Hand-over after the visit to the technical-college group

They teach legged robotics and want a small electric four-legged walking robot for classes and student projects. It has no head or arm. It starts from the floor, gets up by itself, trots, turns, and lies down again before it is switched off. They plan on 5,000 a year.

What they need:

- Students' software must be able to place each foot freely: fore and aft, up and down, and sideways. Sideways, each leg should swing at least 30° either way from upright.
- Lying down, it goes into a drawer of 650 x 380 x 140 mm.
- One person carries it, so 10 kg at most with its battery.
- It walks with 2 kg of the students' own equipment on its back. That equipment has four M3 screws on 60 x 40 mm. It plugs into 12 V (5.5 x 2.5 mm plug), Ethernet, USB-A and micro-USB, all reached from above.
- Standing, its belly is at least 200 mm off the floor, so that a class can see the legs work.
- One charge lasts a 75-minute lesson of mixed walking and standing.
- A teacher can change the battery with one ordinary hand tool.
- If power fails while it stands, it may sink down, but nothing may break.
- No screw heads showing on its back.

It is used indoors, in dry rooms, on hard floors and carpet.

The maker builds small motorised appliances. It doesn't wind motors or cut gears, so anything of that sort must be bought complete. Assembly is by hand at benches, with screwdrivers and small presses.

# The design

**What the legs must carry**

Free placing of a foot takes three powered joints a leg, twelve in all. I aim at 8.7 kg; with 2 kg on its back that is 10.7 kg. A trot stands on two diagonal legs, so each foot bears 10.7 x 9.81 / 2 = 52.5 N.

I take a thigh of 150 mm, a shank of 160 mm, and a stance with the foot under the hip.

- Knee in the stance: the foot is 81 mm from the knee sideways on, so 52.5 N x 0.081 m = 4.3 N·m, about 4.5 with friction.
- Hip roll: the leg's plane is 87 mm outboard of the roll axis, so 52.5 N x 0.087 m = 4.57 N·m.
- Getting up on four legs: 26 N x 0.157 m = 4.1 N·m at the knee.
- Trot, loaded half the time: 4.57 / √2 = 3.2 N·m rms.

One bought actuator serves all twelve joints: 64 mm across, 39 mm long with its flange, 9:1, 4.5 N·m rated, 12 N·m peak, 330 g. Twelve weigh 4.0 kg, nearly half the robot.

**Which way the knees point, and where their motors sit**

| Choice | Worked at the limits | Verdict |
|---|---|---|
| Front knees forward, rear knees back | 353 mm between hips + 2 x 173 mm = 699 mm | Longer than the drawer |
| Knees facing each other | 353 - 2 x 173 = 7 mm between them when folded | Too little room once the legs swing |
| All knees to the rear | 353 + 44 + 173 = 570 mm | Chosen |
| Knee actuator at the knee | 0.33 kg x (0.15 m)² = 0.0074 kg·m² about the hip | Heavy to swing |
| Knee actuator on the hip axis, with a rod | ½ x 0.33 x (0.032 m)² = 0.0002 kg·m² | Chosen |
| Moulded body as the frame | Battery opening takes 81 of 188 mm of width | Too much cut away |
| Two cast ends joined by four bars | Leg loads go through the bars, not the shells | Chosen |

**Lying flat without the feet in the way**

With the hips upright, the folded feet would reach 33 mm below the belly. Rolling the hips out 20° lifts the leg's plane by 87 x sin 20° = 30 mm and tilts the rest, so feet and belly reach the floor together. The body is 100 mm high under its cloth; the folded robot is 120 mm.

**Torso**

The 138 mm battery lies between the roll actuators, whose 34 mm cans reach inward from supports 241 mm apart. Four 10 x 8 mm bars join the supports.

At an estimated mean of 70 W, 75 minutes takes 88 Wh. Ten 9 Wh cells would just do it; twelve give 108 Wh at 21.6 V. The pack plugs on to blades as it is pushed home, behind a door with two screws.

Two fans blow in low on the flanks. The air leaves through the ends, between the roll actuators. A cloth sleeve covers the shell screws, lets the air through, and opens under the belly. The accessory plate is screwed from below. The charging socket takes a 5.5 x 2.1 mm plug, which doesn't fit the 12 V outlet's 2.5 mm pin.

**The knee linkage**

Crank and fork both have a 20 mm radius and the rod is as long as the thigh, so the shank follows the crank one to one. The crank moves 113.5° between stops and stays 31° or more from dead centre. There the rod's force peaks: 12 N·m / (0.020 m x sin 31.03°) = 1164 N.

- Rod, 6 x 9 mm: it buckles at π² x 69,000 x 162 / 150² = 4.9 kN.
- Bushes, 6 x 6 mm: 1164 / 36 = 32 MPa.
- Thigh: the rod runs about 19 mm outboard of the plate's middle, which bends it with 22 N·m. Edge ribs and a brace are there to take this; that they do isn't shown yet.
- Knee axle: held in the thigh and, beyond the shank, by a steel cheek.

In a collapse the shank meets a rubber bumper 3.5° before the crank meets its stop.

**What 5,000 robots a year buys in tooling**

Leg pieces run to 10,000 or 20,000 a year, which justifies dies and moulds.

| Pieces | Material | Process | What it asks of the shape |
|---|---|---|---|
| Hip supports, brackets, knee housings, thighs, cranks | Aluminium A380 | Die cast, machined, tumbled; thighs painted | Draft, ribs in place of lumps |
| Shells, accessory plate, hip and thigh covers | PC-ABS | Injection moulded | 2.2 to 2.5 mm walls, draft; a slide for the button recess |
| Bulkheads, shanks | PA6-GF30 | Injection moulded; shank bores machined | Cored pockets |
| Feet | Natural rubber | Compression moulded | Barbs small enough to strip |
| Beams; heat sink | 6061-T6; 6063-T6 | Sawn from bar or profile; beams drilled | One section |
| Rods; battery door | 6061-T6; 5052-H32 | Blanked, drilled | One thickness |
| Knee cheeks | Steel S355 | Blanked, drilled, blackened | Flat |
| Crank and fork pins | 16MnCr5 | Headed, case-hardened, ground | Modest heads |
| Knee axles | Stainless 303 | Turned | Seat and collar on one axis |
| Bumpers, battery pad, sleeve lining | Rubber, foam, fabric | Die-cut | Flat blanks |
| Boards | FR4 | Etched, assembled | Flat outline |

Bought complete: actuators, battery and connector, computer module, antenna, fans, button, sockets, bearings, bushes, clips, inserts, grommets, lacing tape, nuts, screws, mesh and trims.

**Building it at the bench**

1. On each hip support: grommets, bulkhead, roll actuators, brackets, pitch actuators and knee housings.
2. Thighs with their knee actuators, then cranks.
3. Shanks, already fitted with bearings, foot and rod; then axles, crank pins, cheeks and thigh covers.
4. Join the two ends with the beams; fit the hip covers.
5. Lower shell with main board and fans, then upper shell with plate, port board and sockets.
6. Battery, door, sleeve.

**Against the brief**

| Target | Result |
|---|---|
| Free placing of each foot | Met: 12 joints |
| 30° sideways each way | Met: 35° both ways; two opposite legs can't both swing fully inward at once |
| 650 x 380 x 140 mm drawer | Met: 570 x 337 x 120 mm |
| 10 kg | Met: 8.7 kg as designed |
| Trot with 2 kg | To be tested: 3.2 N·m rms in the stance against 4.5 rated |
| Getting up, turning, lying down; hard floors and carpet | To be tested: the knee has 12 N·m at peak for the 4.1 of getting up, but the motions and the feet's grip are unproven |
| Accessory screws and plugs | Met: four M3 on 60 x 40 mm, four sockets facing up |
| Belly 200 mm up | Met: 226 mm in the stance |
| 75 minutes | To be tested: 108 / 70 = 1.5 h on the estimated power |
| Battery change with one tool | Met: one hex key, two screws |
| Power failure | Not shown: the blow on bumpers, stops and gears as it lands has to be worked out, then tested |
| No screw heads on its back | Met |
| Nothing wound or geared in house; bench assembly | Met for winding and gears, only partly for assembly: six inserts a robot need a heated tip, feet, bumpers, heat sink and battery pad need adhesive, and the sleeve needs sewing. The sewing must go to an outside shop, and the benches need a heated tip and glue dispensers |

**Weak spots I accept, and those I don't**

- It can't stand on two legs for good: the knee needs about 4.5 N·m, the roll joint 4.6, and the rating is 4.5.
- No joint has a brake. Current alone holds the robot up, so it must lie down before switching off. Lest it drop on a hand, the actuators are ordered with drivers that short their windings when power is lost; how gently it then sinks has to be tested.
- At peak torque on the very end of the knee's travel I estimate 156 MPa in the thigh against a yield of 160. That is too close for an estimate: thicker ribs or a lower torque limit there must come before release, and then a test.
- The actuator has no stated tilting rating. At the can's face the rod tilts it with 1164 N x 0.028 m = 33 N·m at peak, and I estimate 10 in a trot. The order asks for only 27 at peak and must be raised; a maker has still to confirm it.
- One knee bearing is overloaded, by estimate, if peak torque and a 40 N side load meet at full stretch: about 1.0 kN against a static rating of 0.84 kN. This stays open: it needs a stronger bearing, or less torque allowed at full stretch, and a test of the change.
- Pitch and knee actuators sit in closed covers, away from the fans' air. How hot they run through a lesson must be worked out before release, and tested.
- A leg is built up on its support and can't be swapped as a unit.
- Rod and fork run open at the knee and could nip a finger. This I don't accept, and I count it as missed: they must be enclosed through the knee's whole travel, by something that gives, since the folded shank fills space that the fork takes at full stretch. Its cut, its hold on thigh and shank, and where its slack goes when the knee folds have to be worked out; that it doesn't snag is to be tested.
- The upward sockets are uncovered, so the robot stays in dry rooms; static discharge into them is to be tested.

I haven't yet put the enclosed knees, or the other changes called for above, into the model that follows, and I hold back its release for them.

design.py (build123d, millimetres) builds the pieces and their assembly, and ends with product, the parts list, where each made piece names the folder of its shop programs. Its other words: bodies: what moves as one, the first standing still; joins: how the copies of a body hold; joints: a tree, each at 0 in the pose drawn; flexible: thin and springy; stops: copies that meet at the end of a range; loops: pins that close a linkage; cables: drawn only; order: each copy with the way it comes from, and how far; show: about six seconds of the product at work; bends: pressed aside as the other moves; in_place: wound, tied or threaded where it sits; carries: the load of its use; yearly: how many are made in a year; spec: the ratings, loads, sizes and flows of such a product. Part 1 of 2:

FILE: design.py
"""A four-legged robot with twelve powered joints, lying folded on its belly. Its front is -x."""

from collections import namedtuple
from functools import cache
from math import acos, asin, atan2, cos, degrees, hypot, pi, radians, sin, sqrt, tan

from build123d import *


DRAFT, WALL, SKIN = 1, 2.5, 2.3  # walls of the torso's mouldings and of the leg covers
CLEAR = {3: 3.4, 4: 4.5}  # clearance holes for M3 and M4
SINK = {3: 6.72, 4: 8.96}  # countersinks for ISO 10642
BOSS, PILOT, WELL = 6, 2.4, 7  # for 2.9 tapping screws
STOCK = 0.8  # left on cast faces that are machined

# Torso: z counts from its middle
BODY_W, BODY_H, SHELL_L = 188, 100, 238
TOP = BODY_H / 2
CLOTH, LINING, SLEEVE_X = 1.5, 1, (-121, 125.5)  # the cloth is a lining with knitted mesh on it
MESH_HOLE, MESH_PITCH, MESH_ROWS = 2.3, (6, 2.5), 64
PIPING_W, PIPING_H = 6.5, 2
AXIS_Z = TOP + CLOTH + PIPING_H
SUPPORT_X, SUPPORT_T, SUPPORT_RIM = 120.5, 4, 8
BULKHEAD_T, BULKHEAD_H = 3, 8
BULKHEAD_SCREWS = [(x, y) for x in (-14.5, 14.5) for y in (-38.5, 38.5)]
OUTLET, OUTLETS = (19, 17), [(0, -33), (0, 33)]  # the cooling air leaves between the roll actuators
PANEL, PANEL_AT, BUTTON_D, BUTTON_PITCH = (42, 18), (56, 88.5, 12), 12, 22  # a recess under the left flank, for button and charging socket
HIP_X, HIP_Y = 176.5, 47.5
BEAM_W, BEAM_H, BEAM_Z, BEAM_HOLE_X = 10, 8, 38, 86
BEAMS = [(x, y) for x in (-HIP_Y, HIP_Y) for y in (-BEAM_Z, BEAM_Z)]
SHELL_SCREWS = [(x, y) for x in (-BEAM_HOLE_X, BEAM_HOLE_X) for y in (-HIP_Y, HIP_Y)]
WELL_Z = BEAM_Z + BEAM_H / 2
HARNESS_AT, HARNESS_HOLE, HARNESS_D = (28.5, 35.5), 13, 4.5  # the hole passes a Micro-Fit 2 x 2 plug; cores 2 x 0.75 and 2 x 0.14 mm2
HARNESS_HOLES = [(s * HARNESS_AT[0], HARNESS_AT[1]) for s in (-1, 1)]

PLATE_L, PLATE_W, PLATE_R, PLATE_BOW, PLATE_Z, BINDING_W = 129, 74, 19, (690, 245), TOP + 5, 3.5
INSERTS = [(x - 18.5, y) for x in (-30, 30) for y in (-20, 20)]
PLATE_SCREWS = [(x, y) for x in (-22, 22) for y in (-28, 28)]
PORTS = {"dc": (39.5, 14, 11, 9.5), "lan": (38.5, 0, 13.2, 15.8), "usb": (38, -13, 13.1, 5.7), "micro": (43, -21, 2.5, 7.5)}  # x, y, length, width
PORT_WINDOW = (38.5, -3, 17, 48)
SOCKET_H, PCB = 16.5, 1.6  # all four sockets are as tall as the RJ45
PORT_BOARD, PORT_BOARD_X, PORT_SCREWS = (36, 76), 46, [(40, -33), (40, 33)]
PORT_BOARD_Z = PLATE_Z - SOCKET_H - PCB

BATTERY, BAY_Z, STRAP = (138, 70, 42), -3, (15, 60, 1.5)  # two rows of six 18650 cells, with socket and protection board behind them
CONNECTOR, BLADE, BLADE_PITCH, BLADE_HOLE, GUIDE_Y = (8, 36), (6, 0.8, 7), 5, 1.7, 15  # the pack plugs in as it is pushed home
BLADES = [(0, k * BLADE_PITCH) for k in range(-2, 3)]  # minus twice, thermistor, plus twice
DOOR, DOOR_R, DOOR_SCREWS, PAD = (170, 81, 3), 12, [(-78, 0), (78, 0)], (76, 54, 3)
LEDGE = TOP - DOOR[2]
BOARD, BOARD_X, BOARD_Z = (164, 80), 0, 8
DECK = BOARD_Z + PCB
BOARD_SCREWS = [(x, y) for x in (-54, 54) for y in (-31, 31)]
PLUGS = {"battery": (50, 0), "button": (42, -35), "ports": (9, 0), "charge": (-67, 33), "fan": (0, 35)}  # on the main board; the fans' are mirrored
LEG_PLUG_X, LEG_PLUG_Y = {-1: -41, 1: 72}, 31  # front and rear, clear of the port board
PORT_PLUG = (56, 0)
MODULE, MODULE_X, HEAT_SINK, FINS = (40, 40, 3), -20, (30, 36, 24), 9  # the sink leaves the antenna's plug free
FAN, FAN_T, FAN_HOLES, FAN_Y, FAN_Z, VENT_Y = 30, 7, 24, 69, -23, 71
FAN_SCREWS = [(x, s * (FAN_Y - FAN_HOLES / 2)) for s in (-1, 1) for x in (-FAN_HOLES / 2, FAN_HOLES / 2)]

# Actuator
CAN_D, CAN_L, CAN_PCD, CAN_SOCKET = 64, 34, 54, 29  # its sockets lie in its side, so far behind its face
FLANGE_D, FLANGE_H, FLANGE_PCD = 34, 5, 24

# Leg: z counts outward from the roll axis, along the pitch axis
SPLAY, DROOP, FOLD = 20, 14.5, 26  # at rest: hips rolled out, thighs below level, thigh to shank
ROLL_SWING, PITCH_MID, PITCH_SWING, KNEE_SWING = 35, 60, 70, 110
KNEE_OVER, BUMPER, BUMPER_AT, SEAT_T = 3.5, (16, 14, 8), (-55, 11.5), 4.5  # folded past its rest, the shank squeezes a bumper before the crank stops
NECK_R, NECK_X, BARREL_R, BARREL_END, ELBOW_R = 45.5, -47.5, 44, 57, (3, 16)
HIP_SCREWS = [(-41.5, 34), (-19, -34), (19, -34)]  # the first passes through the bracket's outer ear
EAR_SCREW = (-41.5, -34)  # holds only the pan, since the harness swings above the inner ear
CRADLE_X, CRADLE_Y = 12, -6  # a rib in each half bears on the pitch actuator
BRACKET_X = SUPPORT_X + FLANGE_H - HIP_X
BRACKET_Z, BRACKET_T, BRACKET_W, BRACKET_BACK, EAR_T = 14, 4, 38, 6, 5.2
POST_AT, POST_D, LUG_AT, LUG_H = 31.5, 8, 22, 3  # roll and pitch stops
LUG_D = 2 * LUG_AT * sin(radians(90 - PITCH_SWING) / 2)
HOUSING_Z = BRACKET_Z + FLANGE_H
HOUSING_R, HOUSING_FLOOR, HOUSING_PCD = 35.4, 24.5, 74
LOOP_R, LOOP_FIXED, LOOP_MOVING, LOOP_BEND = 38, 55, 60, 10  # the knee's lead: its ties and its bend at mid pitch, in degrees up from the hip's end
THIGH, THIGH_Z, THIGH_T, HUB_R, KNEE_R = 150, 59, 4, 43, 15.5
LUG_Z, TIE_H, TAPE = THIGH_Z - 6.5, 4, (2.5, 0.5)
THIGH_STEP = [(48, THIGH_Z, THIGH_T), (70, 61.5, 4), (92, 66, 4), (121, 68.5, 4.5), (144, 71, 3.7)]  # x, inner face, thickness
RIB_TOP, RIB_RAMPS = 80, (2, 27, 102, 148)  # the thigh's ribs run out in ramps: x at foot, crest, crest and foot
BRACE_T, BRACE_FROM = 3.5, (39, -23)  # it carries the lower rib on to the bumper's seat
COVER_Z, COVER_ROUND, COVER_IN = (99.5, 103.5), (25, 8), (26, 6)  # at hip and knee: outer face, depth and width of its rounding
COVER_CUT, COVER_CUT_UNDER, THIGH_GATE = 121, 68, (9, 2.2)
COVER_SCREWS, COVER_SEAT = [(56, 29.5), (54, -9), (82, 1)], 74.5
LEG_Z, ROD_T, ROD_W, EYE_D, PIN_D, BUSH_D = 87, 6, 9, 15, 6, 8
CRANK, CRANK_R, CRANK_BOSS, STOP_AT, STOP_T = 20, 20, 13, 22.3, 3.4
CRANK_RIBS = (6, 4)
CRANK_Z, CRANK_FLOOR, CRANK_TOP = THIGH_Z + FLANGE_H, 68.5, LEG_Z - ROD_T / 2 - 0.2
PIN_SEAT, PIN_THREAD, PIN_HEAD = 9, 7.5, (9, 3)
PIN_L = PIN_SEAT + ROD_T + 0.4
FORK_HEAD, KNURL_L, PIN_TAIL, CLIP = (8, 1.5), 4, 1.9, (5, 11, 0.7)  # DIN 6799 5: groove, outside, thickness
BEARING = (10, 19, 5)  # 6800
SEAT_D = BEARING[1] - 0.08
AXLE_Z, AXLE_HEAD, END_PLAY = 74, (13, 2.5), 0.2
CHEEK_T, CHEEK_R, CHEEK_TURN, CHEEK_HOLES = 2, (10, 7), 179, [(40, 0), (56, 0)]
SHANK, SHANK_RISE, FORK_W, FORK_GAP, FORK_R, KNEE_HUB = 160, 4, 19, 7, 9.5, 12.5
FOOT_X, FORK_X = -sqrt(SHANK**2 - SHANK_RISE**2), sqrt(CRANK**2 - SHANK_RISE**2)
FOOT_R, FOOT_W, FOOT_ROUND, TREAD = 16.5, 26, 8, 0.6
SHANK_ROWS = [(0, -12, 12, 18, 3), (-30, -13, 11.5, 18, 3), (-60, -13, 11.5, 19, 4), (-90, -11, 12, 22, 5), (-115, -9, 13, 23, 5), (-135, -8, 15, 23.5, 6), (-148, -10, 18, 24.5, 7),
              (FOOT_X, SHANK_RISE - FOOT_R, SHANK_RISE + FOOT_R, FOOT_W, FOOT_ROUND)]  # x, back, front, width, corner
TONGUE = [(0, 12, 19, 4), (3, 11.6, 18.7, 4), (6.5, 10, 18.3, 4), (9.5, 7.3, 17, 4), (12, 4, 14, 3)]  # half-round, in the foot: depth, half height, width, corner
BARBS = [(3, 5.5, 21.2, 0.5), (5.5, 5.5, 18, 0.5)]  # one on each side of the tongue
SHANK_TURN = FOLD + degrees(asin(SHANK_RISE / SHANK))
FORK_PIN_L = PIN_TAIL + FORK_W - FORK_HEAD[1]
CRANK_TURN = SHANK_TURN + degrees(asin(SHANK_RISE / CRANK))

UP, DOWN = (Align.CENTER, Align.CENTER, Align.MIN), (Align.CENTER, Align.CENTER, Align.MAX)
CUT = Mode.SUBTRACT


def polar(r, angle):
    return Vector(r, 0).rotate(Axis.Z, angle)


def ring(pcd, count=4, first=45):
    return [tuple(polar(pcd / 2, first + 360 * k / count))[:2] for k in range(count)]


def cones(spots, d, z0, z1, draft=DRAFT):
    """Drafted bosses or core pins, d across at z0 and narrower at z1 (wider, with a negative draft)."""
    h = abs(z1 - z0)
    return [Solid.make_cone(d / 2, d / 2 - h * tan(radians(draft)), h, Plane((x, y, z0), z_dir=(0, 0, z1 - z0))) for x, y in spots]


def rods(spots, d, z0, z1):
    return [Solid.make_cylinder(d / 2, abs(z1 - z0), Plane((x, y, min(z0, z1)))) for x, y in spots]


def at(spots, z):
    return [Pos(x, y, z) for x, y in spots]


def handed(piece, hand):
    return piece if hand > 0 else piece.mirror(Plane.XZ)


# Torso


def support_casting():
    """z = 0 is the face that the roll actuators and the beams bear on."""
    angle = ROLL_SWING + degrees(asin((POST_D + EAR_T) / 2 / POST_AT))
    post = polar(POST_AT, angle)
    with BuildPart() as support:
        with BuildSketch(Plane.XY.offset(-SUPPORT_RIM)):
            SlotOverall(BODY_W - 6.5, BODY_H - 6.5)
        extrude(amount=SUPPORT_RIM + SUPPORT_T, taper=2)
        add(support_room(), mode=CUT)
        add(cones(BULKHEAD_SCREWS, 8, 0, -3, 3))
        add(cones([(s * (HIP_Y + post.X), t * post.Y) for s in (-1, 1) for t in (-1, 1)], POST_D, SUPPORT_T, SUPPORT_T + 4, 2))
        add(cones([(-HIP_Y, 0), (HIP_Y, 0)], FLANGE_D + 1, 0, SUPPORT_T, -5), mode=CUT)
        add(cones(HARNESS_HOLES, HARNESS_HOLE, 0, SUPPORT_T, -5), mode=CUT)
        with BuildSketch():
            with Locations(OUTLETS):
                RectangleRounded(*OUTLET, 3)
        extrude(amount=SUPPORT_T, taper=-5, mode=CUT)
    return support.part


def support_room():
    with BuildPart() as room:
        with BuildSketch(Plane.XY.offset(-SUPPORT_RIM)):
            SlotOverall(BODY_W - 11.5, BODY_H - 11.5)
        extrude(amount=SUPPORT_RIM, taper=3.5)
    return room.part


ROLL_SCREWS = [(s * HIP_Y + x, y) for s in (-1, 1) for x, y in ring(CAN_PCD, first=0)]


def make_hip_support():
    with BuildPart() as support:
        add(support_casting())
        for size, spots in ((3, ROLL_SCREWS), (4, BEAMS)):
            with Locations(at(spots, SUPPORT_T)):
                CounterSinkHole(CLEAR[size] / 2, SINK[size] / 2, SUPPORT_T, 90)
        add(rods(BULKHEAD_SCREWS, 3, -3, SUPPORT_T), mode=CUT)
    return support.part


def make_beam():
    with BuildPart() as beam:
        Box(2 * SUPPORT_X, BEAM_W, BEAM_H)
        add(rods([(-BEAM_HOLE_X, 0), (BEAM_HOLE_X, 0)], 3, -BEAM_H, BEAM_H), mode=CUT)
        with Locations(Plane.YZ.offset(SUPPORT_X), (-Plane.YZ).offset(SUPPORT_X)):
            Cylinder(2, 10, align=DOWN, mode=CUT)
            Cylinder(1.65, 13, align=DOWN, mode=CUT)
    return beam.part


def bulkhead_room():
    with BuildPart() as room:
        with BuildSketch(Plane.XY.offset(BULKHEAD_T - BULKHEAD_H)):
            SlotOverall(BODY_W - 6, BODY_H - 6)
        extrude(amount=BULKHEAD_H - BULKHEAD_T, taper=DRAFT)
    return room.part


def make_bulkhead():
    """z = 0 lies on the hip support."""
    with BuildPart() as bulkhead:
        with BuildSketch(Plane.XY.offset(BULKHEAD_T - BULKHEAD_H)):
            SlotOverall(BODY_W - 1, BODY_H - 1)
        extrude(amount=BULKHEAD_H, taper=2)
        fillet(bulkhead.edges().group_by(Axis.Z)[-1], 2)
        add(bulkhead_room(), mode=CUT)
        with BuildSketch():  # openings behind the hips' necks, round the grommets and for the air
            with Locations((-HIP_Y, 0), (HIP_Y, 0)):
                Circle(NECK_R - 2.7)
            with Locations(HARNESS_HOLES):
                Circle(HARNESS_HOLE / 2 + 2)
            with Locations(OUTLETS), GridLocations(5, 0, 4, 1):
                SlotOverall(OUTLET[1] - 1, 3, rotation=90)
        extrude(amount=BULKHEAD_T, mode=CUT)
        with Locations(at(BULKHEAD_SCREWS, BULKHEAD_T)):
            CounterSinkHole(CLEAR[3] / 2, SINK[3] / 2, BULKHEAD_T, 90)
    return bulkhead.part


def half_shell(wells):
    """The part that both shells share, with sunk seats for screws."""
    with BuildPart() as shell:
        with BuildSketch(Plane.YZ):
            SlotOverall(BODY_W, BODY_H)
            SlotOverall(BODY_W - 2 * WALL, BODY_H - 2 * WALL, mode=CUT)
        extrude(amount=SHELL_L / 2, both=True)
        with BuildSketch():
            Rectangle(SHELL_L, 2 * BODY_W)
        extrude(amount=BODY_H, taper=DRAFT, mode=Mode.INTERSECT)
        add(cones(wells, WELL + 4.4, WELL_Z, TOP - 1.5, -2))
        add(cones(wells, WELL, WELL_Z + WALL, TOP + 1, -2), mode=CUT)
        add(rods(wells, CLEAR[3], WELL_Z, TOP), mode=CUT)
    return shell.part


def make_upper_shell():
    with BuildPart() as shell:
        add(half_shell(SHELL_SCREWS + PLATE_SCREWS))
        with Locations((*PORT_WINDOW[:2], TOP)):
            Box(*PORT_WINDOW[2:], WALL, align=DOWN, mode=CUT)
        add(cones(PORT_SCREWS, BOSS, PORT_BOARD_Z + PCB, TOP - WALL, -DRAFT))
        add(cones(PORT_SCREWS, PILOT, PORT_BOARD_Z + PCB, TOP - 2, 0.5), mode=CUT)
    return shell.part


def battery_bay(grow=0):
    """The room for battery and door, in the lower shell's frame."""
    with BuildPart() as bay:
        with BuildSketch(Plane.XY.offset(TOP)):
            RectangleRounded(BATTERY[0] + 3 + 2 * grow, BATTERY[1] + 3 + 2 * grow, 3 + grow)
        extrude(amount=-(TOP + BAY_Z + grow), taper=DRAFT)
        with BuildSketch(Plane.XY.offset(TOP)):
            RectangleRounded(DOOR[0] + 0.6 + 2 * grow, DOOR[1] + 0.6 + 2 * grow, DOOR_R + 0.3 + grow)
        extrude(amount=-(DOOR[2] + grow), taper=DRAFT)
    return bay.part


def make_lower_shell():
    """Drawn belly up."""
    with BuildPart() as shell:
        add(half_shell(SHELL_SCREWS))
        add(battery_bay(WALL) & Solid.make_box(400, 400, 2 * TOP - 1, Plane((-200, -200, -TOP))))
        add(cones(DOOR_SCREWS, 8, LEDGE - 8.5, LEDGE - 1, -DRAFT))
        add(battery_bay(), mode=CUT)
        add(rods(DOOR_SCREWS, 4, LEDGE - 6.5, LEDGE), mode=CUT)
        with Locations((*PLUGS["battery"], -BAY_Z)):
            Box(CONNECTOR[0] + 2, CONNECTOR[1] + 2, WALL, align=DOWN, mode=CUT)
        add(panel_pad())
        add(panel_recess(), mode=CUT)
        add(cones(BOARD_SCREWS, BOSS, -BOARD_Z, -BAY_Z - WALL, -DRAFT))
        add(cones(BOARD_SCREWS, PILOT, -BOARD_Z, -BAY_Z - 2, 0.5), mode=CUT)
        add([fan_ducts(), *cones(FAN_SCREWS, BOSS, -FAN_Z, TOP - 3.3, -0.5)])
        add(cones(FAN_SCREWS, PILOT, -FAN_Z, TOP - 5, 0.5), mode=CUT)
        add(vents(), mode=CUT)
    return shell.part


PANEL_FACE = Plane(PANEL_AT, (1, 0, 0), Vector(0, 1, 0).rotate(Axis.X, DRAFT))
PANEL_HOLES = [(-BUTTON_PITCH / 2, 0), (BUTTON_PITCH / 2, 0)]


def panel_pad():
    """The wall behind the recess."""
    with BuildPart() as pad:
        with BuildSketch(PANEL_FACE.offset(-WALL)):
            Trapezoid(PANEL[0] + 2 * WALL + 1, PANEL[1] + 2 * WALL, 90 - DRAFT)
        extrude(amount=12)
        with BuildSketch(Plane.YZ):
            SlotOverall(BODY_W - WALL, BODY_H - WALL)
        extrude(amount=SHELL_L, mode=Mode.INTERSECT)
    return pad.part


def panel_recess():
    with BuildPart() as recess:
        with BuildSketch(PANEL_FACE):
            RectangleRounded(*PANEL, 3)
        extrude(amount=40, taper=-2)
        with BuildSketch(PANEL_FACE):
            with Locations(PANEL_HOLES):
                Circle(BUTTON_D / 2 + 0.15)
        extrude(amount=-WALL)
    return recess.part


def fan_ducts():
    """A collar from each fan to its vents; both fans blow in."""
    with BuildPart() as ducts:
        for side, lean, mode in ((FAN + 1, -0.5, Mode.ADD), (FAN - 2, 0.5, CUT)):
            for y in (-FAN_Y, FAN_Y):
                loft([Pos(0, y, z) * Face.make_rect(*[side - 2 * (z + FAN_Z) * tan(radians(lean))] * 2) for z in (-FAN_Z, TOP)], mode=mode)
        with BuildSketch(Plane.YZ):
            SlotOverall(BODY_W - WALL, BODY_H - WALL)
        extrude(amount=FAN, both=True, mode=Mode.INTERSECT)
    return ducts.part


def vents():
    with BuildPart() as slots:
        with BuildSketch(Plane.XY.offset(-FAN_Z)):
            with GridLocations(6, 2 * VENT_Y, 4, 2):
                Rectangle(3.6, 18)
        extrude(amount=TOP + FAN_Z, taper=DRAFT)
    return slots.part


def make_battery_door():
    """z = 0 lies on the shell's ledge."""
    with BuildPart() as door:
        with BuildSketch():
            RectangleRounded(*DOOR[:2], DOOR_R)
        extrude(amount=DOOR[2])
        with Locations(at(DOOR_SCREWS, DOOR[2])):
            CounterSinkHole(CLEAR[3] / 2, SINK[3] / 2, DOOR[2], 90)
    return door.part


def make_battery_pad():
    with BuildPart() as pad:
        with BuildSketch():
            RectangleRounded(*PAD[:2], 4)
        extrude(amount=PAD[2])
    return pad.part


def plate_outline(grow=0):
    """Four bowed sides with round corners."""
    side, end = Vector(0, PLATE_W / 2 - PLATE_BOW[0]), Vector(PLATE_L / 2 - PLATE_BOW[1], 0)
    a, b, span = PLATE_BOW[0] - PLATE_R, PLATE_BOW[1] - PLATE_R, (end - side).length
    corner = side + (end - side).rotate(Axis.Z, -degrees(acos((a**2 + span**2 - b**2) / (2 * a * span)))) * a / span
    p, q = (corner + (corner - centre).normalized() * (PLATE_R + grow) for centre in (side, end))
    with BuildSketch() as outline:
        with BuildLine():
            for s in (-1, 1):
                RadiusArc((-s * p.X, s * p.Y), p * s, PLATE_BOW[0] + grow)
                RadiusArc(p * s, q * s, PLATE_R + grow)
                RadiusArc(q * s, (s * q.X, -s * q.Y), PLATE_BOW[1] + grow)
                RadiusArc((s * q.X, -s * q.Y), (s * p.X, -s * p.Y), PLATE_R + grow)
        make_face()
    return outline.face()


def make_accessory_plate():
    under = PLATE_Z - WALL
    with BuildPart() as plate:
        loft([Pos(Z=TOP) * plate_outline(), Pos(Z=PLATE_Z) * plate_outline(-0.15)])
        extrude(Pos(Z=TOP) * plate_outline(-2.2), under - TOP, (0, 0, 1), mode=CUT)
        add(cones(INSERTS, 8, TOP, under, -DRAFT))
        add(rods(INSERTS, 4, TOP, PLATE_Z), mode=CUT)
        add(cones(PLATE_SCREWS, BOSS, WELL_Z + WALL, under, -DRAFT))
        add(cones(PLATE_SCREWS, PILOT, WELL_Z + WALL, under + 0.5, 0.5), mode=CUT)
        for x, y, length, width in PORTS.values():
            with Locations((x, y, under)):
                Box(length + 0.4, width + 0.4, WALL, align=UP, mode=CUT)
    return plate.part


FLAT = (BODY_W - BODY_H) / 2
WRAP = pi * (TOP + LINING / 2)
SEAM = 0.5  # under the belly
AIR_SLOTS = [(0, s * (FLAT + WRAP * (1 - asin((VENT_Y - FLAT) / TOP) / pi) + k), 28, 8) for s in (-1, 1) for k in (-5.7, 5.7)]
WINDOWS = [*AIR_SLOTS, (PANEL_AT[0], -FLAT - WRAP * acos(-PANEL_AT[2] / TOP) / pi, PANEL[0] + 1, PANEL[1] + 2)]  # x, y, length and width in the flat cloth


def wrapped(x, y):
    """Where a point of the flat cloth lies on the torso."""
    flat = max(-FLAT, min(y, FLAT))
    return Pos(x, flat) * Rot(X=-180 * (y - flat) / WRAP) * Pos(Z=TOP + LINING / 2)

def cloth(under, over):
    """One layer round the torso, between two heights above the shells."""
    with BuildPart() as layer:
        with BuildSketch(Plane.YZ.offset(SLEEVE_X[0])):
            SlotOverall(BODY_W + 2 * over, BODY_H + 2 * over)
            SlotOverall(BODY_W + 2 * under, BODY_H + 2 * under, mode=CUT)
            with Locations((0, -TOP)):
                Rectangle(SEAM, 4 * CLOTH, mode=CUT)
        extrude(amount=SLEEVE_X[1] - SLEEVE_X[0])
        extrude(Pos(Z=TOP) * plate_outline(0.3), CLOTH, (0, 0, 1), mode=CUT)
        for x, y, *size in WINDOWS:
            with BuildSketch(Plane(wrapped(x, y))):
                RectangleRounded(*size, 3)
            extrude(amount=2 * CLOTH, both=True, mode=CUT)
    return layer.part


def make_sleeve():
    """The lining, in one piece, which shows grey through the mesh and carries its trims and its closure."""
    return cloth(0, LINING)

def make_piping():
    with BuildPart() as piping:
        with BuildSketch(Plane.YZ):
            SlotOverall(BODY_W + 2 * (CLOTH + PIPING_H), BODY_H + 2 * (CLOTH + PIPING_H))
        extrude(amount=PIPING_W / 2, both=True)
        fillet(piping.edges().filter_by(Axis.X, reverse=True), PIPING_H - 0.1)
        with BuildSketch(Plane.YZ):
            SlotOverall(BODY_W + 2 * CLOTH, BODY_H + 2 * CLOTH)
            with Locations((0, -TOP)):  # it opens with the sleeve
                Rectangle(SEAM, 4 * (CLOTH + PIPING_H))
        extrude(amount=PIPING_W, both=True, mode=CUT)
    return piping.part


def make_binding():
    with BuildPart() as binding:
        extrude(Pos(Z=TOP + CLOTH) * (plate_outline(BINDING_W) - plate_outline(0.1)), PLATE_Z - TOP - CLOTH)
        fillet(binding.edges().group_by(Axis.Z)[-1], 1.5)
    return binding.part


def circuit_board(size, x, screws):
    with BuildPart() as board:
        with BuildSketch():
            with Locations((x, 0)):
                Rectangle(*size)
            with Locations(screws):
                Circle(1.6, mode=CUT)
        extrude(amount=PCB)
    return board.part


def make_main_board():
    with BuildPart() as board:
        add(circuit_board(BOARD, BOARD_X, BOARD_SCREWS))
        with Locations(PLUGS["battery"]), Locations(BLADES):
            Hole(BLADE_HOLE / 2)
    return board.part


def make_port_board():
    return circuit_board(PORT_BOARD, PORT_BOARD_X, PORT_SCREWS)


def sink_section():
    _, width, height = HEAT_SINK
    with BuildSketch() as section:
        Rectangle(width, 2.5, align=(Align.CENTER, Align.MIN))
        with GridLocations((width - 1.2) / (FINS - 1), 0, FINS, 1):
            Rectangle(1.2, height, align=(Align.CENTER, Align.MIN))
    return section.face()


def make_heat_sink():
    """Its fins run along x, as the air does on its way to the outlets."""
    with BuildPart() as sink:
        extrude(Plane.YZ * sink_section(), HEAT_SINK[0] / 2, both=True)
    return sink.part


# Hip

BRACKET_TOP = BRACKET_Z + BRACKET_T
EAR_REACH, EAR_DRAFT = HIP_SCREWS[0][1] + 5.5, 0.6
EAR_HOLES = [(HIP_SCREWS[0], CLEAR[3]), (EAR_SCREW, PILOT + 0.1)]


def tie_eyes(angles, top, under):
    """Slotted lugs, under which the knee's lead is tied."""
    with BuildPart() as eye:
        with BuildSketch(Plane.XY.offset(top)):
            with Locations((LOOP_R + 1.6, 0)):
                Rectangle(8, 9, align=(Align.MAX, Align.CENTER))
        extrude(amount=under - top, taper=2)
        with BuildSketch(Plane.XY.offset(under)):
            with Locations((LOOP_R - 1.8, 0)):
                Rectangle(1.7, 4)
        extrude(amount=TIE_H, taper=2, mode=CUT)
    return [Rot(Z=angle) * eye.part for angle in angles]


def bracket_casting():
    """The torso lies toward -x."""
    back = BRACKET_X - STOCK - 0.5
    with BuildPart() as bracket:
        with BuildSketch(Plane.XY.offset(BRACKET_TOP)):
            Circle(CAN_D / 2 + 0.5)
            Polygon((back, -BRACKET_W / 2), (-10, -CAN_D / 2 + 1.5), (-10, CAN_D / 2 - 1.5), (back, BRACKET_W / 2), align=None)
        extrude(amount=-BRACKET_T, taper=DRAFT)
        with BuildSketch(Plane.XY.offset(BRACKET_TOP)):  # the back, with a side wall at each edge
            with Locations((back, 0)):
                Rectangle(-back - 30, BRACKET_W, align=(Align.MIN, Align.CENTER))
            with Locations((BRACKET_X + BRACKET_BACK, 0)):
                Rectangle(30, BRACKET_W - 8, align=(Align.MIN, Align.CENTER), mode=CUT)
        extrude(amount=-BRACKET_TOP - FLANGE_D / 2 + 1, taper=DRAFT)
        for way in (-1, 1):  # ears, equally thick at the covers' screws
            with BuildSketch(Plane.XY.offset(BRACKET_TOP)):
                with Locations((back, 0)):
                    Rectangle(-back - 36, EAR_T + 2 * abs(way * HIP_SCREWS[0][1] - BRACKET_TOP) * tan(radians(EAR_DRAFT)), align=(Align.MIN, Align.CENTER))
            extrude(amount=way * EAR_REACH - BRACKET_TOP, taper=EAR_DRAFT)
        add(tie_eyes((-LOOP_FIXED, LOOP_FIXED), BRACKET_TOP, BRACKET_Z))
        add(cones(ring(2 * LUG_AT, 2, 90), LUG_D + 0.1, BRACKET_TOP, BRACKET_TOP + LUG_H + 0.5, 3))
        add(cones([(0, 0)], FLANGE_D + 1, BRACKET_TOP, BRACKET_Z, -5), mode=CUT)
    return bracket.part


def bracket_seats():
    """Where the heads of the four screws into the roll actuator lie, on the drafted inside of the back."""
    return [Plane((BRACKET_X + BRACKET_BACK - (BRACKET_TOP - z + 5) * tan(radians(DRAFT)), y, z), z_dir=(1, 0, 0)).location for y, z in ring(FLANGE_PCD)]


def make_hip_bracket():
    with BuildPart() as bracket:
        add(bracket_casting())
        split(bisect_by=Plane.YZ.offset(BRACKET_X))
        with Locations(bracket_seats()):
            CounterSinkHole(CLEAR[4] / 2, SINK[4] / 2, BRACKET_BACK, 90)
        with Locations(at(ring(CAN_PCD), BRACKET_TOP)):
            CounterSinkHole(CLEAR[3] / 2, SINK[3] / 2, BRACKET_T, 90)
        with BuildSketch(Plane.XZ):
            for spot, d in EAR_HOLES:
                with Locations(spot):
                    Circle(d / 2)
        extrude(amount=EAR_T, both=True, mode=CUT)
    return bracket.part


@cache
def elbow(wall=0):
    """The hip's upper half, less a wall: the neck runs along x, the barrel along y, and they blend where they meet."""
    levels = []
    for angle in (0, 12.5, 25, 37.5, 50, 62.5, 75, 87.5):
        c, z = cos(radians(angle)), ((NECK_R + BARREL_R) / 2 - wall) * sin(radians(angle))
        lean = z * tan(radians(DRAFT))
        neck, barrel = (NECK_R - wall - lean) * c, (BARREL_R - wall - lean) * c
        x, y = NECK_X + lean - wall, BARREL_END - lean + wall
        with BuildSketch() as level:
            Polygon((x, neck), (x, -neck), (barrel, -neck), (barrel, y), (-barrel, y), (-barrel, neck), align=None)
            for side in (1, -1):
                r = (ELBOW_R[0] * (1 + side * c) + ELBOW_R[1] * (1 - side * c)) / 2 + 16 * (1 - c * c) + side * c * wall
                fillet(level.vertices().sort_by_distance((-side * barrel, side * neck))[0], r)
        levels.append(Pos(Z=z) * level.wire())
    return Solid.make_loft(levels)


HIP_BOSSES = list(zip(HIP_SCREWS, (EAR_T / 2, 0, 0)))  # place, and the height at which the boss ends
HIP_WELLS = [*HIP_BOSSES, (EAR_SCREW, EAR_T / 2)]


def cradle():
    """It carries knocks and the robot's weight from the shell to the actuator."""
    with BuildPart() as rib:
        with BuildSketch(Plane.XY.offset(1)):
            with Locations((CRADLE_X, CRADLE_Y)):
                Rectangle(BARREL_R, 1.2, align=(Align.MIN, Align.CENTER))
        extrude(amount=NECK_R, taper=-0.5)
        Cylinder(CAN_D / 2 + 0.1, CAN_L, rotation=(90, 0, 0), mode=CUT)
    return rib.part & elbow(SKIN / 2)


@cache
def make_hip_cover(hand=1):
    with BuildPart() as cover:
        add(elbow())
        add(elbow(SKIN), mode=CUT)
        add(cradle())
        for spot, z in HIP_BOSSES:
            add(cones([spot], BOSS, z, NECK_R, -0.5)[0] & elbow(SKIN / 2))
            add(cones([spot], PILOT + 0.1, z, NECK_R, 0.5)[0] & elbow(SKIN + 0.5), mode=CUT)
    return handed(cover.part, hand)


@cache
def make_hip_pan(hand=1):
    """The lower half, drawn upside down, with wells for the screws."""
    with BuildPart() as pan:
        add(elbow())
        add(elbow(SKIN), mode=CUT)
        add(cradle())
        for spot, z in HIP_WELLS:
            add(cones([spot], WELL + 2.4, z, NECK_R, -0.75)[0] & elbow(SKIN / 2))
            add(cones([spot], WELL - 0.8, z + WALL, NECK_R + 1, -0.75) + rods([spot], CLEAR[3], z, z + WALL), mode=CUT)
    return handed(pan.part, hand)


LUGS = ring(HOUSING_PCD, 6, 30)
EYES = [half + s * LOOP_MOVING for half in (0, 180) for s in (-1, 1)]  # one for each leg's place


def tie_notches():
    """Room for the tape between each eye and the thigh."""
    with BuildPart() as notch:
        with BuildSketch(Plane.XY.offset(LUG_Z + TIE_H)):
            with Locations((LOOP_R, 0)):
                Rectangle(5.6, 4.2)
        extrude(amount=5, taper=-3)
    return [Rot(Z=angle) * notch.part for angle in EYES]


def housing_room():
    return cones([(0, 0)], 2 * HOUSING_R - 4, THIGH_Z + STOCK, HOUSING_FLOOR, 1.6)[0]


def housing_casting():
    """The cup round the knee actuator."""
    top, under = THIGH_Z + STOCK, HOUSING_Z + LUG_H
    with BuildPart() as housing:
        add(cones([(0, 0)], 2 * HOUSING_R, top, under, 1.6))
        with BuildSketch(Plane.XY.offset(top)):
            with PolarLocations(HOUSING_PCD / 2 - 3.5, 6, 30):
                SlotOverall(14, 8)
        extrude(amount=LUG_Z - top, taper=2)
        add(tie_eyes(EYES, top, LUG_Z))
        add([housing_room(), *tie_notches()], mode=CUT)
        add(cones([(0, 0)], FLANGE_D + 0.5, under, HOUSING_Z, 3))
        add(cones([(0, 0)], 13, HOUSING_Z, HOUSING_FLOOR, 5), mode=CUT)
        add(cones(ring(2 * LUG_AT, 2, 0), LUG_D + 0.1, under, HOUSING_Z, 3))
        with BuildSketch(Plane.XY.offset(under)):  # windows for the knee actuator's plug
            with PolarLocations(HOUSING_R, 2, 90):
                RectangleRounded(16, 14, 2)
        extrude(amount=14, taper=3, mode=CUT)
    return housing.part


def make_knee_housing():
    with BuildPart() as housing:
        add(housing_casting())
        split(bisect_by=Plane.XY.offset(THIGH_Z), keep=Keep.BOTTOM)
        add(rods(LUGS, 3, LUG_Z, THIGH_Z), mode=CUT)
        with Locations(at(ring(FLANGE_PCD), HOUSING_FLOOR)):
            CounterSinkHole(CLEAR[4] / 2, SINK[4] / 2, HOUSING_FLOOR - HOUSING_Z, 90)
    return housing.part


# Thigh: x runs from the hip to the knee, and the rod lies toward +y


def thigh_outline(z, inset):
    """The outline at the heights z, drawn in by inset; both are given for hip and knee."""
    slope = atan2(z[1] - z[0], THIGH)
    hub, knee = HUB_R - inset[0], KNEE_R - inset[1]
    tip = Vector(hypot(THIGH, z[1] - z[0]), 0)
    a, b, c, d = polar(hub, 86), tip + polar(knee, 35), tip + polar(knee, -90), polar(hub, -62)
    edges = [Edge.make_three_point_arc(d, (-hub / cos(slope), 0), a), Edge.make_bezier(a, a + polar(70, -4), b - polar(28, -55), b),
             Edge.make_three_point_arc(b, tip + polar(knee, -30), c), Edge.make_bezier(c, c - Vector(60, 0), d + polar(45, 28), d)]
    return Pos(Z=z[0]) * Rot(Y=-degrees(slope)) * Wire(edges)


def thigh_prism(z0, z1, inset0, inset1):
    return Solid.make_loft([thigh_outline((z, z), (inset, inset)) for z, inset in ((z0, inset0), (z1, inset1))])


@cache
def under_step(share):
    """All that lies inboard of the thigh's plate, and that share of its thickness."""
    line = [(x, z + share * t) for x, z, t in THIGH_STEP]
    with BuildPart() as under:
        with BuildSketch(Plane.XZ):
            with BuildLine():
                Spline(line, tangents=((1, 0), (1, 0)))
                Polyline(line[-1], (250, line[-1][1]), (250, 0), (-100, 0), (-100, line[0][1]), line[0])
            make_face()
        extrude(amount=100, both=True)
    return under.part


@cache
def cover_body(wall=0):
    levels = []
    for angle in range(0, 91, 15):
        s, c = sin(radians(angle)), cos(radians(angle))
        z = [top - deep + (deep - wall) * s for top, deep in zip(COVER_Z, COVER_ROUND)]
        levels.append(thigh_outline(z, [lean + wide - (wide - wall) * c for lean, wide in zip((0.3, 0.7), COVER_IN)]))
    return Solid.make_loft([thigh_outline((THIGH_Z, THIGH_Z), (wall, wall)), levels[0]]) + Solid.make_loft(levels)


CHEEK_Z, WINDOW_Z = LEG_Z + FORK_W / 2 + 0.7, LEG_Z + FORK_W / 2 + 1.8
BUMPER_SEAT = Pos(THIGH, 0, LEG_Z) * Rot(Z=SHANK_TURN) * Pos(BUMPER_AT[0], BUMPER_AT[1] + BUMPER[2])
CHEEK_SCREWS = [tuple(polar(x, CHEEK_TURN) + (THIGH, 0))[:2] for x, _ in CHEEK_HOLES]


def knee_window():
    """Where the cover is cut back for fork, rod and shank."""
    with BuildPart() as window:
        for x, way in ((COVER_CUT, -1), (COVER_CUT_UNDER, 1)):
            with BuildSketch(Plane.XZ.offset(6)) as side:
                Polygon((x - 1.5, THIGH_Z), (250, THIGH_Z), (250, WINDOW_Z), (x, WINDOW_Z), align=None)
                fillet(side.vertices().sort_by_distance((x, WINDOW_Z))[0], 7)
            extrude(amount=way * 60)
    return window.part


@cache
def make_thigh_cover(hand=1):
    seat = COVER_SEAT + WALL
    with BuildPart() as cover:
        add(cover_body())
        add([cover_body(SKIN), under_step(1), knee_window()], mode=CUT)
        add([boss & cover_body(SKIN / 2) for boss in cones(COVER_SCREWS, BOSS, seat, COVER_Z[1], -0.5)])
        add([pin & cover_body(SKIN + 0.3) for pin in cones(COVER_SCREWS, PILOT + 0.1, seat, COVER_Z[1], 0.5)], mode=CUT)
    return handed(cover.part, hand)


def thigh_casting():
    seat, floor, knee = COVER_SEAT + WALL, THIGH_Z + THIGH_T, [(THIGH, 0)]
    gap = degrees(acos((CRANK**2 + STOP_AT**2 - ((CRANK_BOSS + STOP_T) / 2) ** 2) / (2 * CRANK * STOP_AT)))
    brace = (BRACE_FROM, tuple((BUMPER_SEAT * Pos(-BUMPER[0] / 2, SEAT_T / 2)).position)[:2])
    with BuildPart() as ribs:  # along both edges, inside the cover
        add(thigh_prism(THIGH_Z, RIB_TOP, SKIN + 0.4, SKIN + 1.2))
        add(thigh_prism(THIGH_Z, RIB_TOP, SKIN + 3.6, SKIN + 3.1), mode=CUT)
        with BuildSketch(Plane.XY.offset(THIGH_Z)):
            Polygon((5, -50), (COVER_CUT_UNDER - 2, -50), (COVER_CUT_UNDER - 2, 0), (COVER_CUT - 2, 0), (COVER_CUT - 2, 50), (5, 50), align=None)
        extrude(amount=30, taper=3, mode=Mode.INTERSECT)
        with BuildSketch(Plane.XZ):
            Polygon(*zip(RIB_RAMPS, (THIGH_Z, RIB_TOP, RIB_TOP, THIGH_Z)), align=None)
        extrude(amount=HUB_R, both=True, mode=Mode.INTERSECT)
    with BuildPart() as thigh:
        add(thigh_prism(THIGH_Z - 1, 80, -0.1, 0.4) & under_step(1))
        add([ribs.part, *cones(COVER_SCREWS, WELL + 3, seat, THIGH_Z - 1, -DRAFT)])
        for ends, width, top in ((CHEEK_SCREWS, 7, CHEEK_Z), ((COVER_SCREWS[2], CHEEK_SCREWS[1]), 6, seat - 0.5), (brace, BRACE_T, RIB_TOP)):  # the cheek's post, its buttress and the brace
            with BuildSketch(Plane.XY.offset(THIGH_Z)):
                SlotArc(Edge.make_line(*ends), width + 2 * (top - THIGH_Z) * tan(radians(DRAFT)))
            extrude(amount=top - THIGH_Z, taper=DRAFT)
        with BuildSketch(Plane(BUMPER_SEAT)) as seat_wall:  # the bumper's seat, square to the shank
            Rectangle(BUMPER[0] + 2, SEAT_T, align=(Align.CENTER, Align.MIN))
        extrude(seat_wall.sketch, BUMPER[1] / 2 + 1, taper=DRAFT)
        extrude(seat_wall.sketch, THIGH_Z - LEG_Z, taper=-DRAFT)
        add(under_step(0), mode=CUT)
        with Locations((0.9 - HUB_R, 0, THIGH_Z)):  # a flat where the gate is trimmed
            Box(2, *THIGH_GATE, align=UP)
        add(cones(COVER_SCREWS, WELL - 0.8, COVER_SEAT, THIGH_Z - 1, -DRAFT) + cones(COVER_SCREWS, CLEAR[3], seat, COVER_SEAT, -2), mode=CUT)
        with BuildSketch(Plane.XY.offset(floor)):  # the crank stops at both ends of this wall
            SlotArc(Edge.make_circle(STOP_AT, start_angle=CRANK_TURN + KNEE_SWING + gap, end_angle=CRANK_TURN - KNEE_OVER - gap + 360), STOP_T)
        extrude(amount=9, taper=DRAFT)
        add(cones([(0, 0)], FLANGE_D + 1, THIGH_Z, floor, -2), mode=CUT)
        add(cones(knee, 18, LEG_Z - FORK_W / 2 - 0.8, AXLE_Z, -3) + cones(knee, AXLE_HEAD[0], LEG_Z - FORK_W / 2 + STOCK / 2, AXLE_Z, -3))
        add(cones(knee, BEARING[0] - 1, LEG_Z - FORK_W / 2 + STOCK / 2, AXLE_Z + 0.5, 3), mode=CUT)
    return thigh.part


@cache
def make_thigh(hand=1):
    with BuildPart() as thigh:
        add(thigh_casting())
        add(rods(ring(CAN_PCD) + LUGS, CLEAR[3], THIGH_Z, THIGH_Z + THIGH_T) + rods(CHEEK_SCREWS, 3, CHEEK_Z - 7.5, CHEEK_Z) + rods(CHEEK_SCREWS, 2.5, CHEEK_Z - 10, CHEEK_Z), mode=CUT)
        add(rods([(THIGH, 0)], BEARING[0] + 0.04, AXLE_Z, LEG_Z) + rods([(THIGH, 0)], CLEAR[4], THIGH_Z, AXLE_Z), mode=CUT)
        add(rods([(THIGH, 0)], AXLE_HEAD[0] + 3, LEG_Z - FORK_W / 2, LEG_Z), mode=CUT)
    return handed(thigh.part, hand)


def link_outline(far, r0, r1):
    """Two circles, at the origin and at far, and the tangents between them."""
    turn, open_by = degrees(atan2(far.Y, far.X)), degrees(acos((r0 - r1) / far.length))
    a, b = polar(1, turn + open_by), polar(1, turn - open_by)
    with BuildSketch() as outline:
        with BuildLine():
            ThreePointArc(a * r0, polar(-r0, turn), b * r0)
            Line(b * r0, far + b * r1)
            ThreePointArc(far + b * r1, far + polar(r1, turn), far + a * r1)
            Line(far + a * r1, a * r0)
        make_face()
    return outline.face()


def cheek_outline():
    return link_outline(Vector(CHEEK_HOLES[1]), *CHEEK_R)


def make_knee_cheek():
    """A steel strap under the cover, which carries the axle's outer end."""
    with BuildPart() as cheek:
        extrude(cheek_outline(), CHEEK_T)
        add(rods([(0, 0)], AXLE_HEAD[0], 0, CHEEK_T), mode=CUT)
        with Locations(at(CHEEK_HOLES, CHEEK_T)):
            CounterSinkHole(CLEAR[3] / 2, SINK[3] / 2, CHEEK_T, 90)
    return cheek.part


def make_knee_bumper():
    """Rubber of 70 Shore A."""
    return block(*BUMPER)


# Knee linkage


def crank_casting():
    """A hub on the knee actuator's flange, with the pin's boss at +x and a cross of ribs that brace it."""
    parting, boss = CRANK_Z + 2, [(CRANK, 0)]
    with BuildPart() as crank:
        add(cones([(0, 0)], FLANGE_D, parting, CRANK_Z, 3))
        add(cones([(0, 0)], 2 * CRANK_R, parting, CRANK_TOP - 2, 1.5))
        with BuildSketch(Plane.XY.offset(CRANK_FLOOR)) as pockets:
            Circle(FLANGE_PCD / 2 + 5.25)
            Rectangle(2 * CRANK_R, CRANK_RIBS[0], mode=CUT)
            Rectangle(CRANK_RIBS[1], 2 * CRANK_R, mode=CUT)
            fillet(pockets.vertices(), 4)
        extrude(amount=CRANK_TOP - CRANK_FLOOR, taper=-2.2, mode=CUT)
        add(cones(boss, CRANK_BOSS, parting, CRANK_TOP, 1.5))
        add(cones(boss, 5, CRANK_TOP, CRANK_TOP - 5.5, 3) + cones(boss, 3.7, parting, parting + 10, 3) + cones([(0, 0)], 5.5, CRANK_TOP - 2, CRANK_FLOOR, 3), mode=CUT)
    return crank.part


def make_crank():
    with BuildPart() as crank:
        add(crank_casting())
        with Locations((CRANK, 0, CRANK_TOP)):
            CounterBoreHole(2.5, PIN_D / 2, PIN_SEAT, CRANK_TOP - CRANK_Z)
        with Locations(at(ring(FLANGE_PCD), CRANK_FLOOR)):
            CounterSinkHole(CLEAR[4] / 2, SINK[4] / 2, CRANK_FLOOR - CRANK_Z, 90)
    return crank.part


def make_crank_pin():
    """A shoulder screw, M5; z = 0 is the shoulder."""
    with BuildPart() as pin:
        add(rods([(0, 0)], 5, -PIN_THREAD, 0) + rods([(0, 0)], PIN_D - 0.02, 0, PIN_L) + rods([(0, 0)], PIN_HEAD[0], PIN_L, PIN_L + PIN_HEAD[1]))
        with BuildSketch(Plane.XY.offset(PIN_L + PIN_HEAD[1])):
            RegularPolygon(1.5, 6, major_radius=False)
        extrude(amount=-2, mode=CUT)
    return pin.part


def rod_outline():
    with BuildSketch() as outline:
        Rectangle(THIGH, ROD_W, align=(Align.MIN, Align.CENTER))
        with Locations((0, 0), (THIGH, 0)):
            Circle(EYE_D / 2)
        fillet([v for v in outline.vertices() if abs(abs(v.Y) - ROD_W / 2) < 0.01], 20)
    return outline.face()


def make_rod():
    with BuildPart() as rod:
        extrude(rod_outline(), ROD_T / 2, both=True)
        add(rods([(0, 0), (THIGH, 0)], BUSH_D, -ROD_T, ROD_T), mode=CUT)
    return rod.part

def make_fork_pin():
    """Ground where the bush runs, knurled under its head against turning, and grooved for a clip; z = 0 is its tip."""
    plain = FORK_PIN_L - KNURL_L
    with BuildPart() as pin:
        add(rods([(0, 0)], PIN_D - 0.02, 0, plain) + rods([(0, 0)], PIN_D + 0.04, plain, FORK_PIN_L) + rods([(0, 0)], FORK_HEAD[0], FORK_PIN_L, FORK_PIN_L + FORK_HEAD[1]))
        chamfer(pin.edges().group_by(Axis.Z)[0], 0.3)
        add(tube(2 * PIN_D, CLIP[0], PIN_TAIL - CLIP[2] - 0.05, PIN_TAIL), mode=CUT)
    return pin.part


AXLE_L = LEG_Z + FORK_W / 2 + END_PLAY - AXLE_Z


def make_knee_axle():
    """Tapped M4 at z = 0; its collar holds the bearings and sits in the cheek."""
    with BuildPart() as axle:
        add(rods([(0, 0)], BEARING[0] - 0.01, 0, AXLE_L) + rods([(0, 0)], AXLE_HEAD[0] - 0.04, AXLE_L, AXLE_L + AXLE_HEAD[1]))
        chamfer(axle.edges().group_by(Axis.Z)[0], 0.4)
        add(rods([(0, 0)], 4, 0, 9) + rods([(0, 0)], 3.3, 0, 12), mode=CUT)
    return axle.part

def shank_loft(rows, ruled=False):
    """A body through rows along x, drafted both ways from the parting."""
    sections = []
    for x, back, front, width, corner in rows:
        half = [(width / 2 - abs(y - SHANK_RISE) * tan(radians(DRAFT)), y) for y in (back, SHANK_RISE, front)]
        with BuildSketch() as section:
            Polygon(half + [(-w, y) for w, y in reversed(half)], align=None)
            fillet([v for v in section.vertices() if abs(v.Y - SHANK_RISE) > 0.01], corner)
        sections.append(Plane.ZY.offset(-x) * section.wire())
    return Solid.make_loft(sections, ruled)


def tongue():
    body, barbs = (shank_loft([(FOOT_X - x, SHANK_RISE - r, SHANK_RISE + r, *rest) for x, r, *rest in rows], True) for rows in (TONGUE, BARBS))
    return body + barbs


def cored(y, rows):
    """Pockets that open toward y; each row is x, length, the floor's y and width."""
    with BuildPart() as pockets:
        for x, length, floor, width in rows:
            with BuildSketch(Plane.XZ.offset(-y)):
                with Locations((x, 0)):
                    RectangleRounded(length + 0.6, width + 0.6, 2.5)
            extrude(amount=y - floor, taper=DRAFT)
    return pockets.part


def shank_pockets():
    """The shank is cored out from its back, between cross ribs."""
    return cored(-16, ((-26, 19, 8, 11), (-49, 22, 8, 11.5), (-74, 22, 8, 13), (-99, 22, 8.5, 15), (-124, 22, 10, 16.5), (-147, 19, 12.5, 17.5), (-152.5, 7, 15.5, 15)))


def tongue_pockets():
    """The tongue is cored out from the front, so that its back and its tip bear the tread."""
    return cored(17, ((-163.2, 5, -4, 10.5), (-164.6, 7.6, 0, 10)))


def fork_gap():
    with BuildPart() as gap:
        with BuildSketch(Plane.XZ.offset(-SHANK_RISE)) as parting:
            with Locations((10, 0)):
                Rectangle(46, FORK_GAP)
        for way in (-20, 20):
            extrude(parting.sketch, way, taper=-0.6)
    return gap.part


def bearing_seats(d):
    return [seat for way in (-1, 1) for seat in rods([(0, 0)], d, way * (FORK_W / 2 - BEARING[2]), way * FORK_W)]


def shank_moulding():
    """The knee is the origin, the foot lies toward -x, and the mould parts through foot and fork pin."""
    with BuildPart() as shank:
        extrude(link_outline(Vector(FORK_X, SHANK_RISE), KNEE_HUB, FORK_R), FORK_W / 2, both=True)
        fillet(shank.edges().filter_by(Axis.Z, reverse=True), 1)
        add([shank_loft(SHANK_ROWS), tongue()])
        add([fork_gap(), shank_pockets(), tongue_pockets()], mode=CUT)
        add(bearing_seats(SEAT_D - 0.6), mode=CUT)
        for face in (-FORK_W / 2, FORK_W / 2):  # a lead-in for each bearing, and a seat for the pin's head on either hand
            inward = -face / abs(face)
            add(cones([(0, 0)], SEAT_D + 0.7, face, face + inward * 1.5, 30) + cones([(FORK_X, SHANK_RISE)], FORK_HEAD[0] + 0.3, face, face + inward * FORK_HEAD[1]), mode=CUT)
        add(rods([(0, 0)], BEARING[1] - 2.5, -FORK_W, FORK_W) + rods([(FORK_X, SHANK_RISE)], PIN_D - 0.6, -FORK_W, FORK_W), mode=CUT)
    return shank.part


@cache
def make_shank():
    with BuildPart() as shank:
        add(shank_moulding())
        add(bearing_seats(SEAT_D) + rods([(FORK_X, SHANK_RISE)], PIN_D - 0.05, -FORK_W, FORK_W), mode=CUT)
    return shank.part


@cache
def make_foot():
    """A ribbed cap that is stretched over the tongue's barbs and bonded, in the shank's frame."""
    axis = Plane((FOOT_X, SHANK_RISE), (0, 1, 0), (1, 0, 0))
    with BuildPart() as foot:
        with BuildSketch(axis):
            RectangleRounded(2 * FOOT_R, FOOT_W, FOOT_ROUND)
            split(bisect_by=Plane.YZ)
        revolve(axis=Axis(axis.origin, (0, 0, 1)), revolution_arc=180)
        with BuildPart(mode=Mode.PRIVATE) as rib:
            with BuildSketch(Plane.XZ):
                RectangleRounded(2 * (FOOT_R + TREAD), FOOT_W - 3, FOOT_ROUND - 1)
                with Locations((FOOT_R - 6, 0)):
                    Rectangle(20, FOOT_W, align=(Align.MIN, Align.CENTER), mode=Mode.INTERSECT)
            revolve(revolution_arc=6)
        with Locations(axis.origin), PolarLocations(0, 17, 97, 170):
            add(rib.part)
        add(tongue(), mode=CUT)
    return foot.part


# Bought parts


@cache
def screw(kind, d, length):
    """The origin is the middle of the face that bears on the work; of a countersunk head, its top."""
    head, high = {"sunk": (2.24 * d, 0), "button": (1.9 * d, 0.55 * d), "pan": (5.5, 2.4)}[kind]
    top = [(head / 2, 0), (d / 2, -0.62 * d)] if kind == "sunk" else [(head / 4, high), (head / 2, high / 3), (head / 2, 0), (d / 2, 0)]
    with BuildPart() as part:
        with BuildSketch(Plane.XZ):
            Polygon((0, -length), (0, high), *top, (d / 2, -length), align=None)
        revolve()
        with BuildSketch(Plane.XY.offset(high)):
            RegularPolygon(d / 3.2, 6, major_radius=False)
        extrude(amount=-0.4 * d, mode=CUT)
    return part.part


def tube(outside, bore, z0, z1):
    return rods([(0, 0)], outside, z0, z1)[0] - rods([(0, 0)], bore, z0, z1)[0]


def make_actuator_can():
    """z = 0 is its mounting face."""
    with BuildPart() as can:
        Cylinder(CAN_D / 2, CAN_L, align=DOWN)
        chamfer(can.edges().group_by(Axis.Z)[0], 1.5)
        add(rods([(0, 0)], FLANGE_D + 0.1, -8, 0) + rods(ring(CAN_PCD), 3, -8, 0), mode=CUT)
    return can.part


def make_actuator_flange():
    with BuildPart() as flange:
        add(rods([(0, 0)], FLANGE_D, -8, FLANGE_H))
        add(rods(ring(FLANGE_PCD), 4, FLANGE_H - 9, FLANGE_H), mode=CUT)
    return flange.part


def make_socket(kind):
    """Upright sockets; z = 0 is the mouth."""
    with BuildPart() as socket:
        Box(*PORTS[kind][2:], SOCKET_H, align=DOWN)
        with BuildSketch():
            if kind == "lan":  # 8P8C, with the steps for the plug's latch
                for x, length, width in ((-0.7, 6.9, 11.9), (3.4, 1.6, 6.3), (4.9, 1.6, 4.1)):
                    with Locations((x, 0)):
                        Rectangle(length, width)
            elif kind == "dc":  # for a 5.5 x 2.5 plug, so that the charger's 5.5 x 2.1 doesn't go in
                with Locations((-1, 0)):
                    Circle(3.15)
                    Circle(1.25, mode=CUT)
            elif kind == "usb":  # USB-A
                Rectangle(12.5, 5.1)
                with Locations((0, -1.1)):
                    Rectangle(11.1, 1.8, mode=CUT)
            else:  # micro-USB B
                Rectangle(1.85, 6.9)
                Rectangle(0.6, 5, mode=CUT)
        extrude(amount=-9, mode=CUT)
    return socket.part


def make_panel_part(bore):
    """The button or the charging socket, with an M12 x 0.75 barrel."""
    with BuildPart() as part:
        add(rods([(0, 0)], BUTTON_D + 2, 0, 1) + rods([(0, 0)], BUTTON_D, -10, 0) + rods([(0, 0)], 10, -19, -10))
        add(tube(*bore, 1), mode=CUT)
    return part.part


def make_panel_nut():
    with BuildPart() as nut:
        with BuildSketch():
            RegularPolygon(7, 6, major_radius=False)
            Circle(BUTTON_D / 2, mode=CUT)
        extrude(amount=-2.5)
    return nut.part


@cache
def make_grommet():
    with BuildPart() as grommet:
        add([tube(HARNESS_HOLE + 3, HARNESS_D, z, z + 1.2) for z in (-1.2, SUPPORT_T)] + [tube(HARNESS_HOLE, HARNESS_D, 0, SUPPORT_T)])
    return grommet.part


def make_tie():
    """A turn of lacing tape round an eye's bar and the lead under it."""
    r, (width, thickness) = HARNESS_D / 2, TAPE
    with BuildPart() as tie:
        with BuildSketch(Plane.XZ):
            for t, mode in ((thickness, Mode.ADD), (0, CUT)):
                with BuildLine():
                    Polyline((-r - t, -r), (-1.1 - t, 0), (-1.1 - t, TIE_H + t), (1.6 + t, TIE_H + t), (1.6 + t, 0), (r + t, -r))
                    ThreePointArc((r + t, -r), (0, -2 * r - t), (-r - t, -r))
                make_face(mode=mode)
        extrude(amount=width / 2, both=True)
    return tie.part


def make_clip():
    groove, outside, thickness = CLIP
    with BuildPart() as clip:
        add(tube(outside, groove, 0, thickness))
        Box(outside, 0.86 * groove, 2 * thickness, align=(Align.MIN, Align.CENTER, Align.CENTER), mode=CUT)
    return clip.part
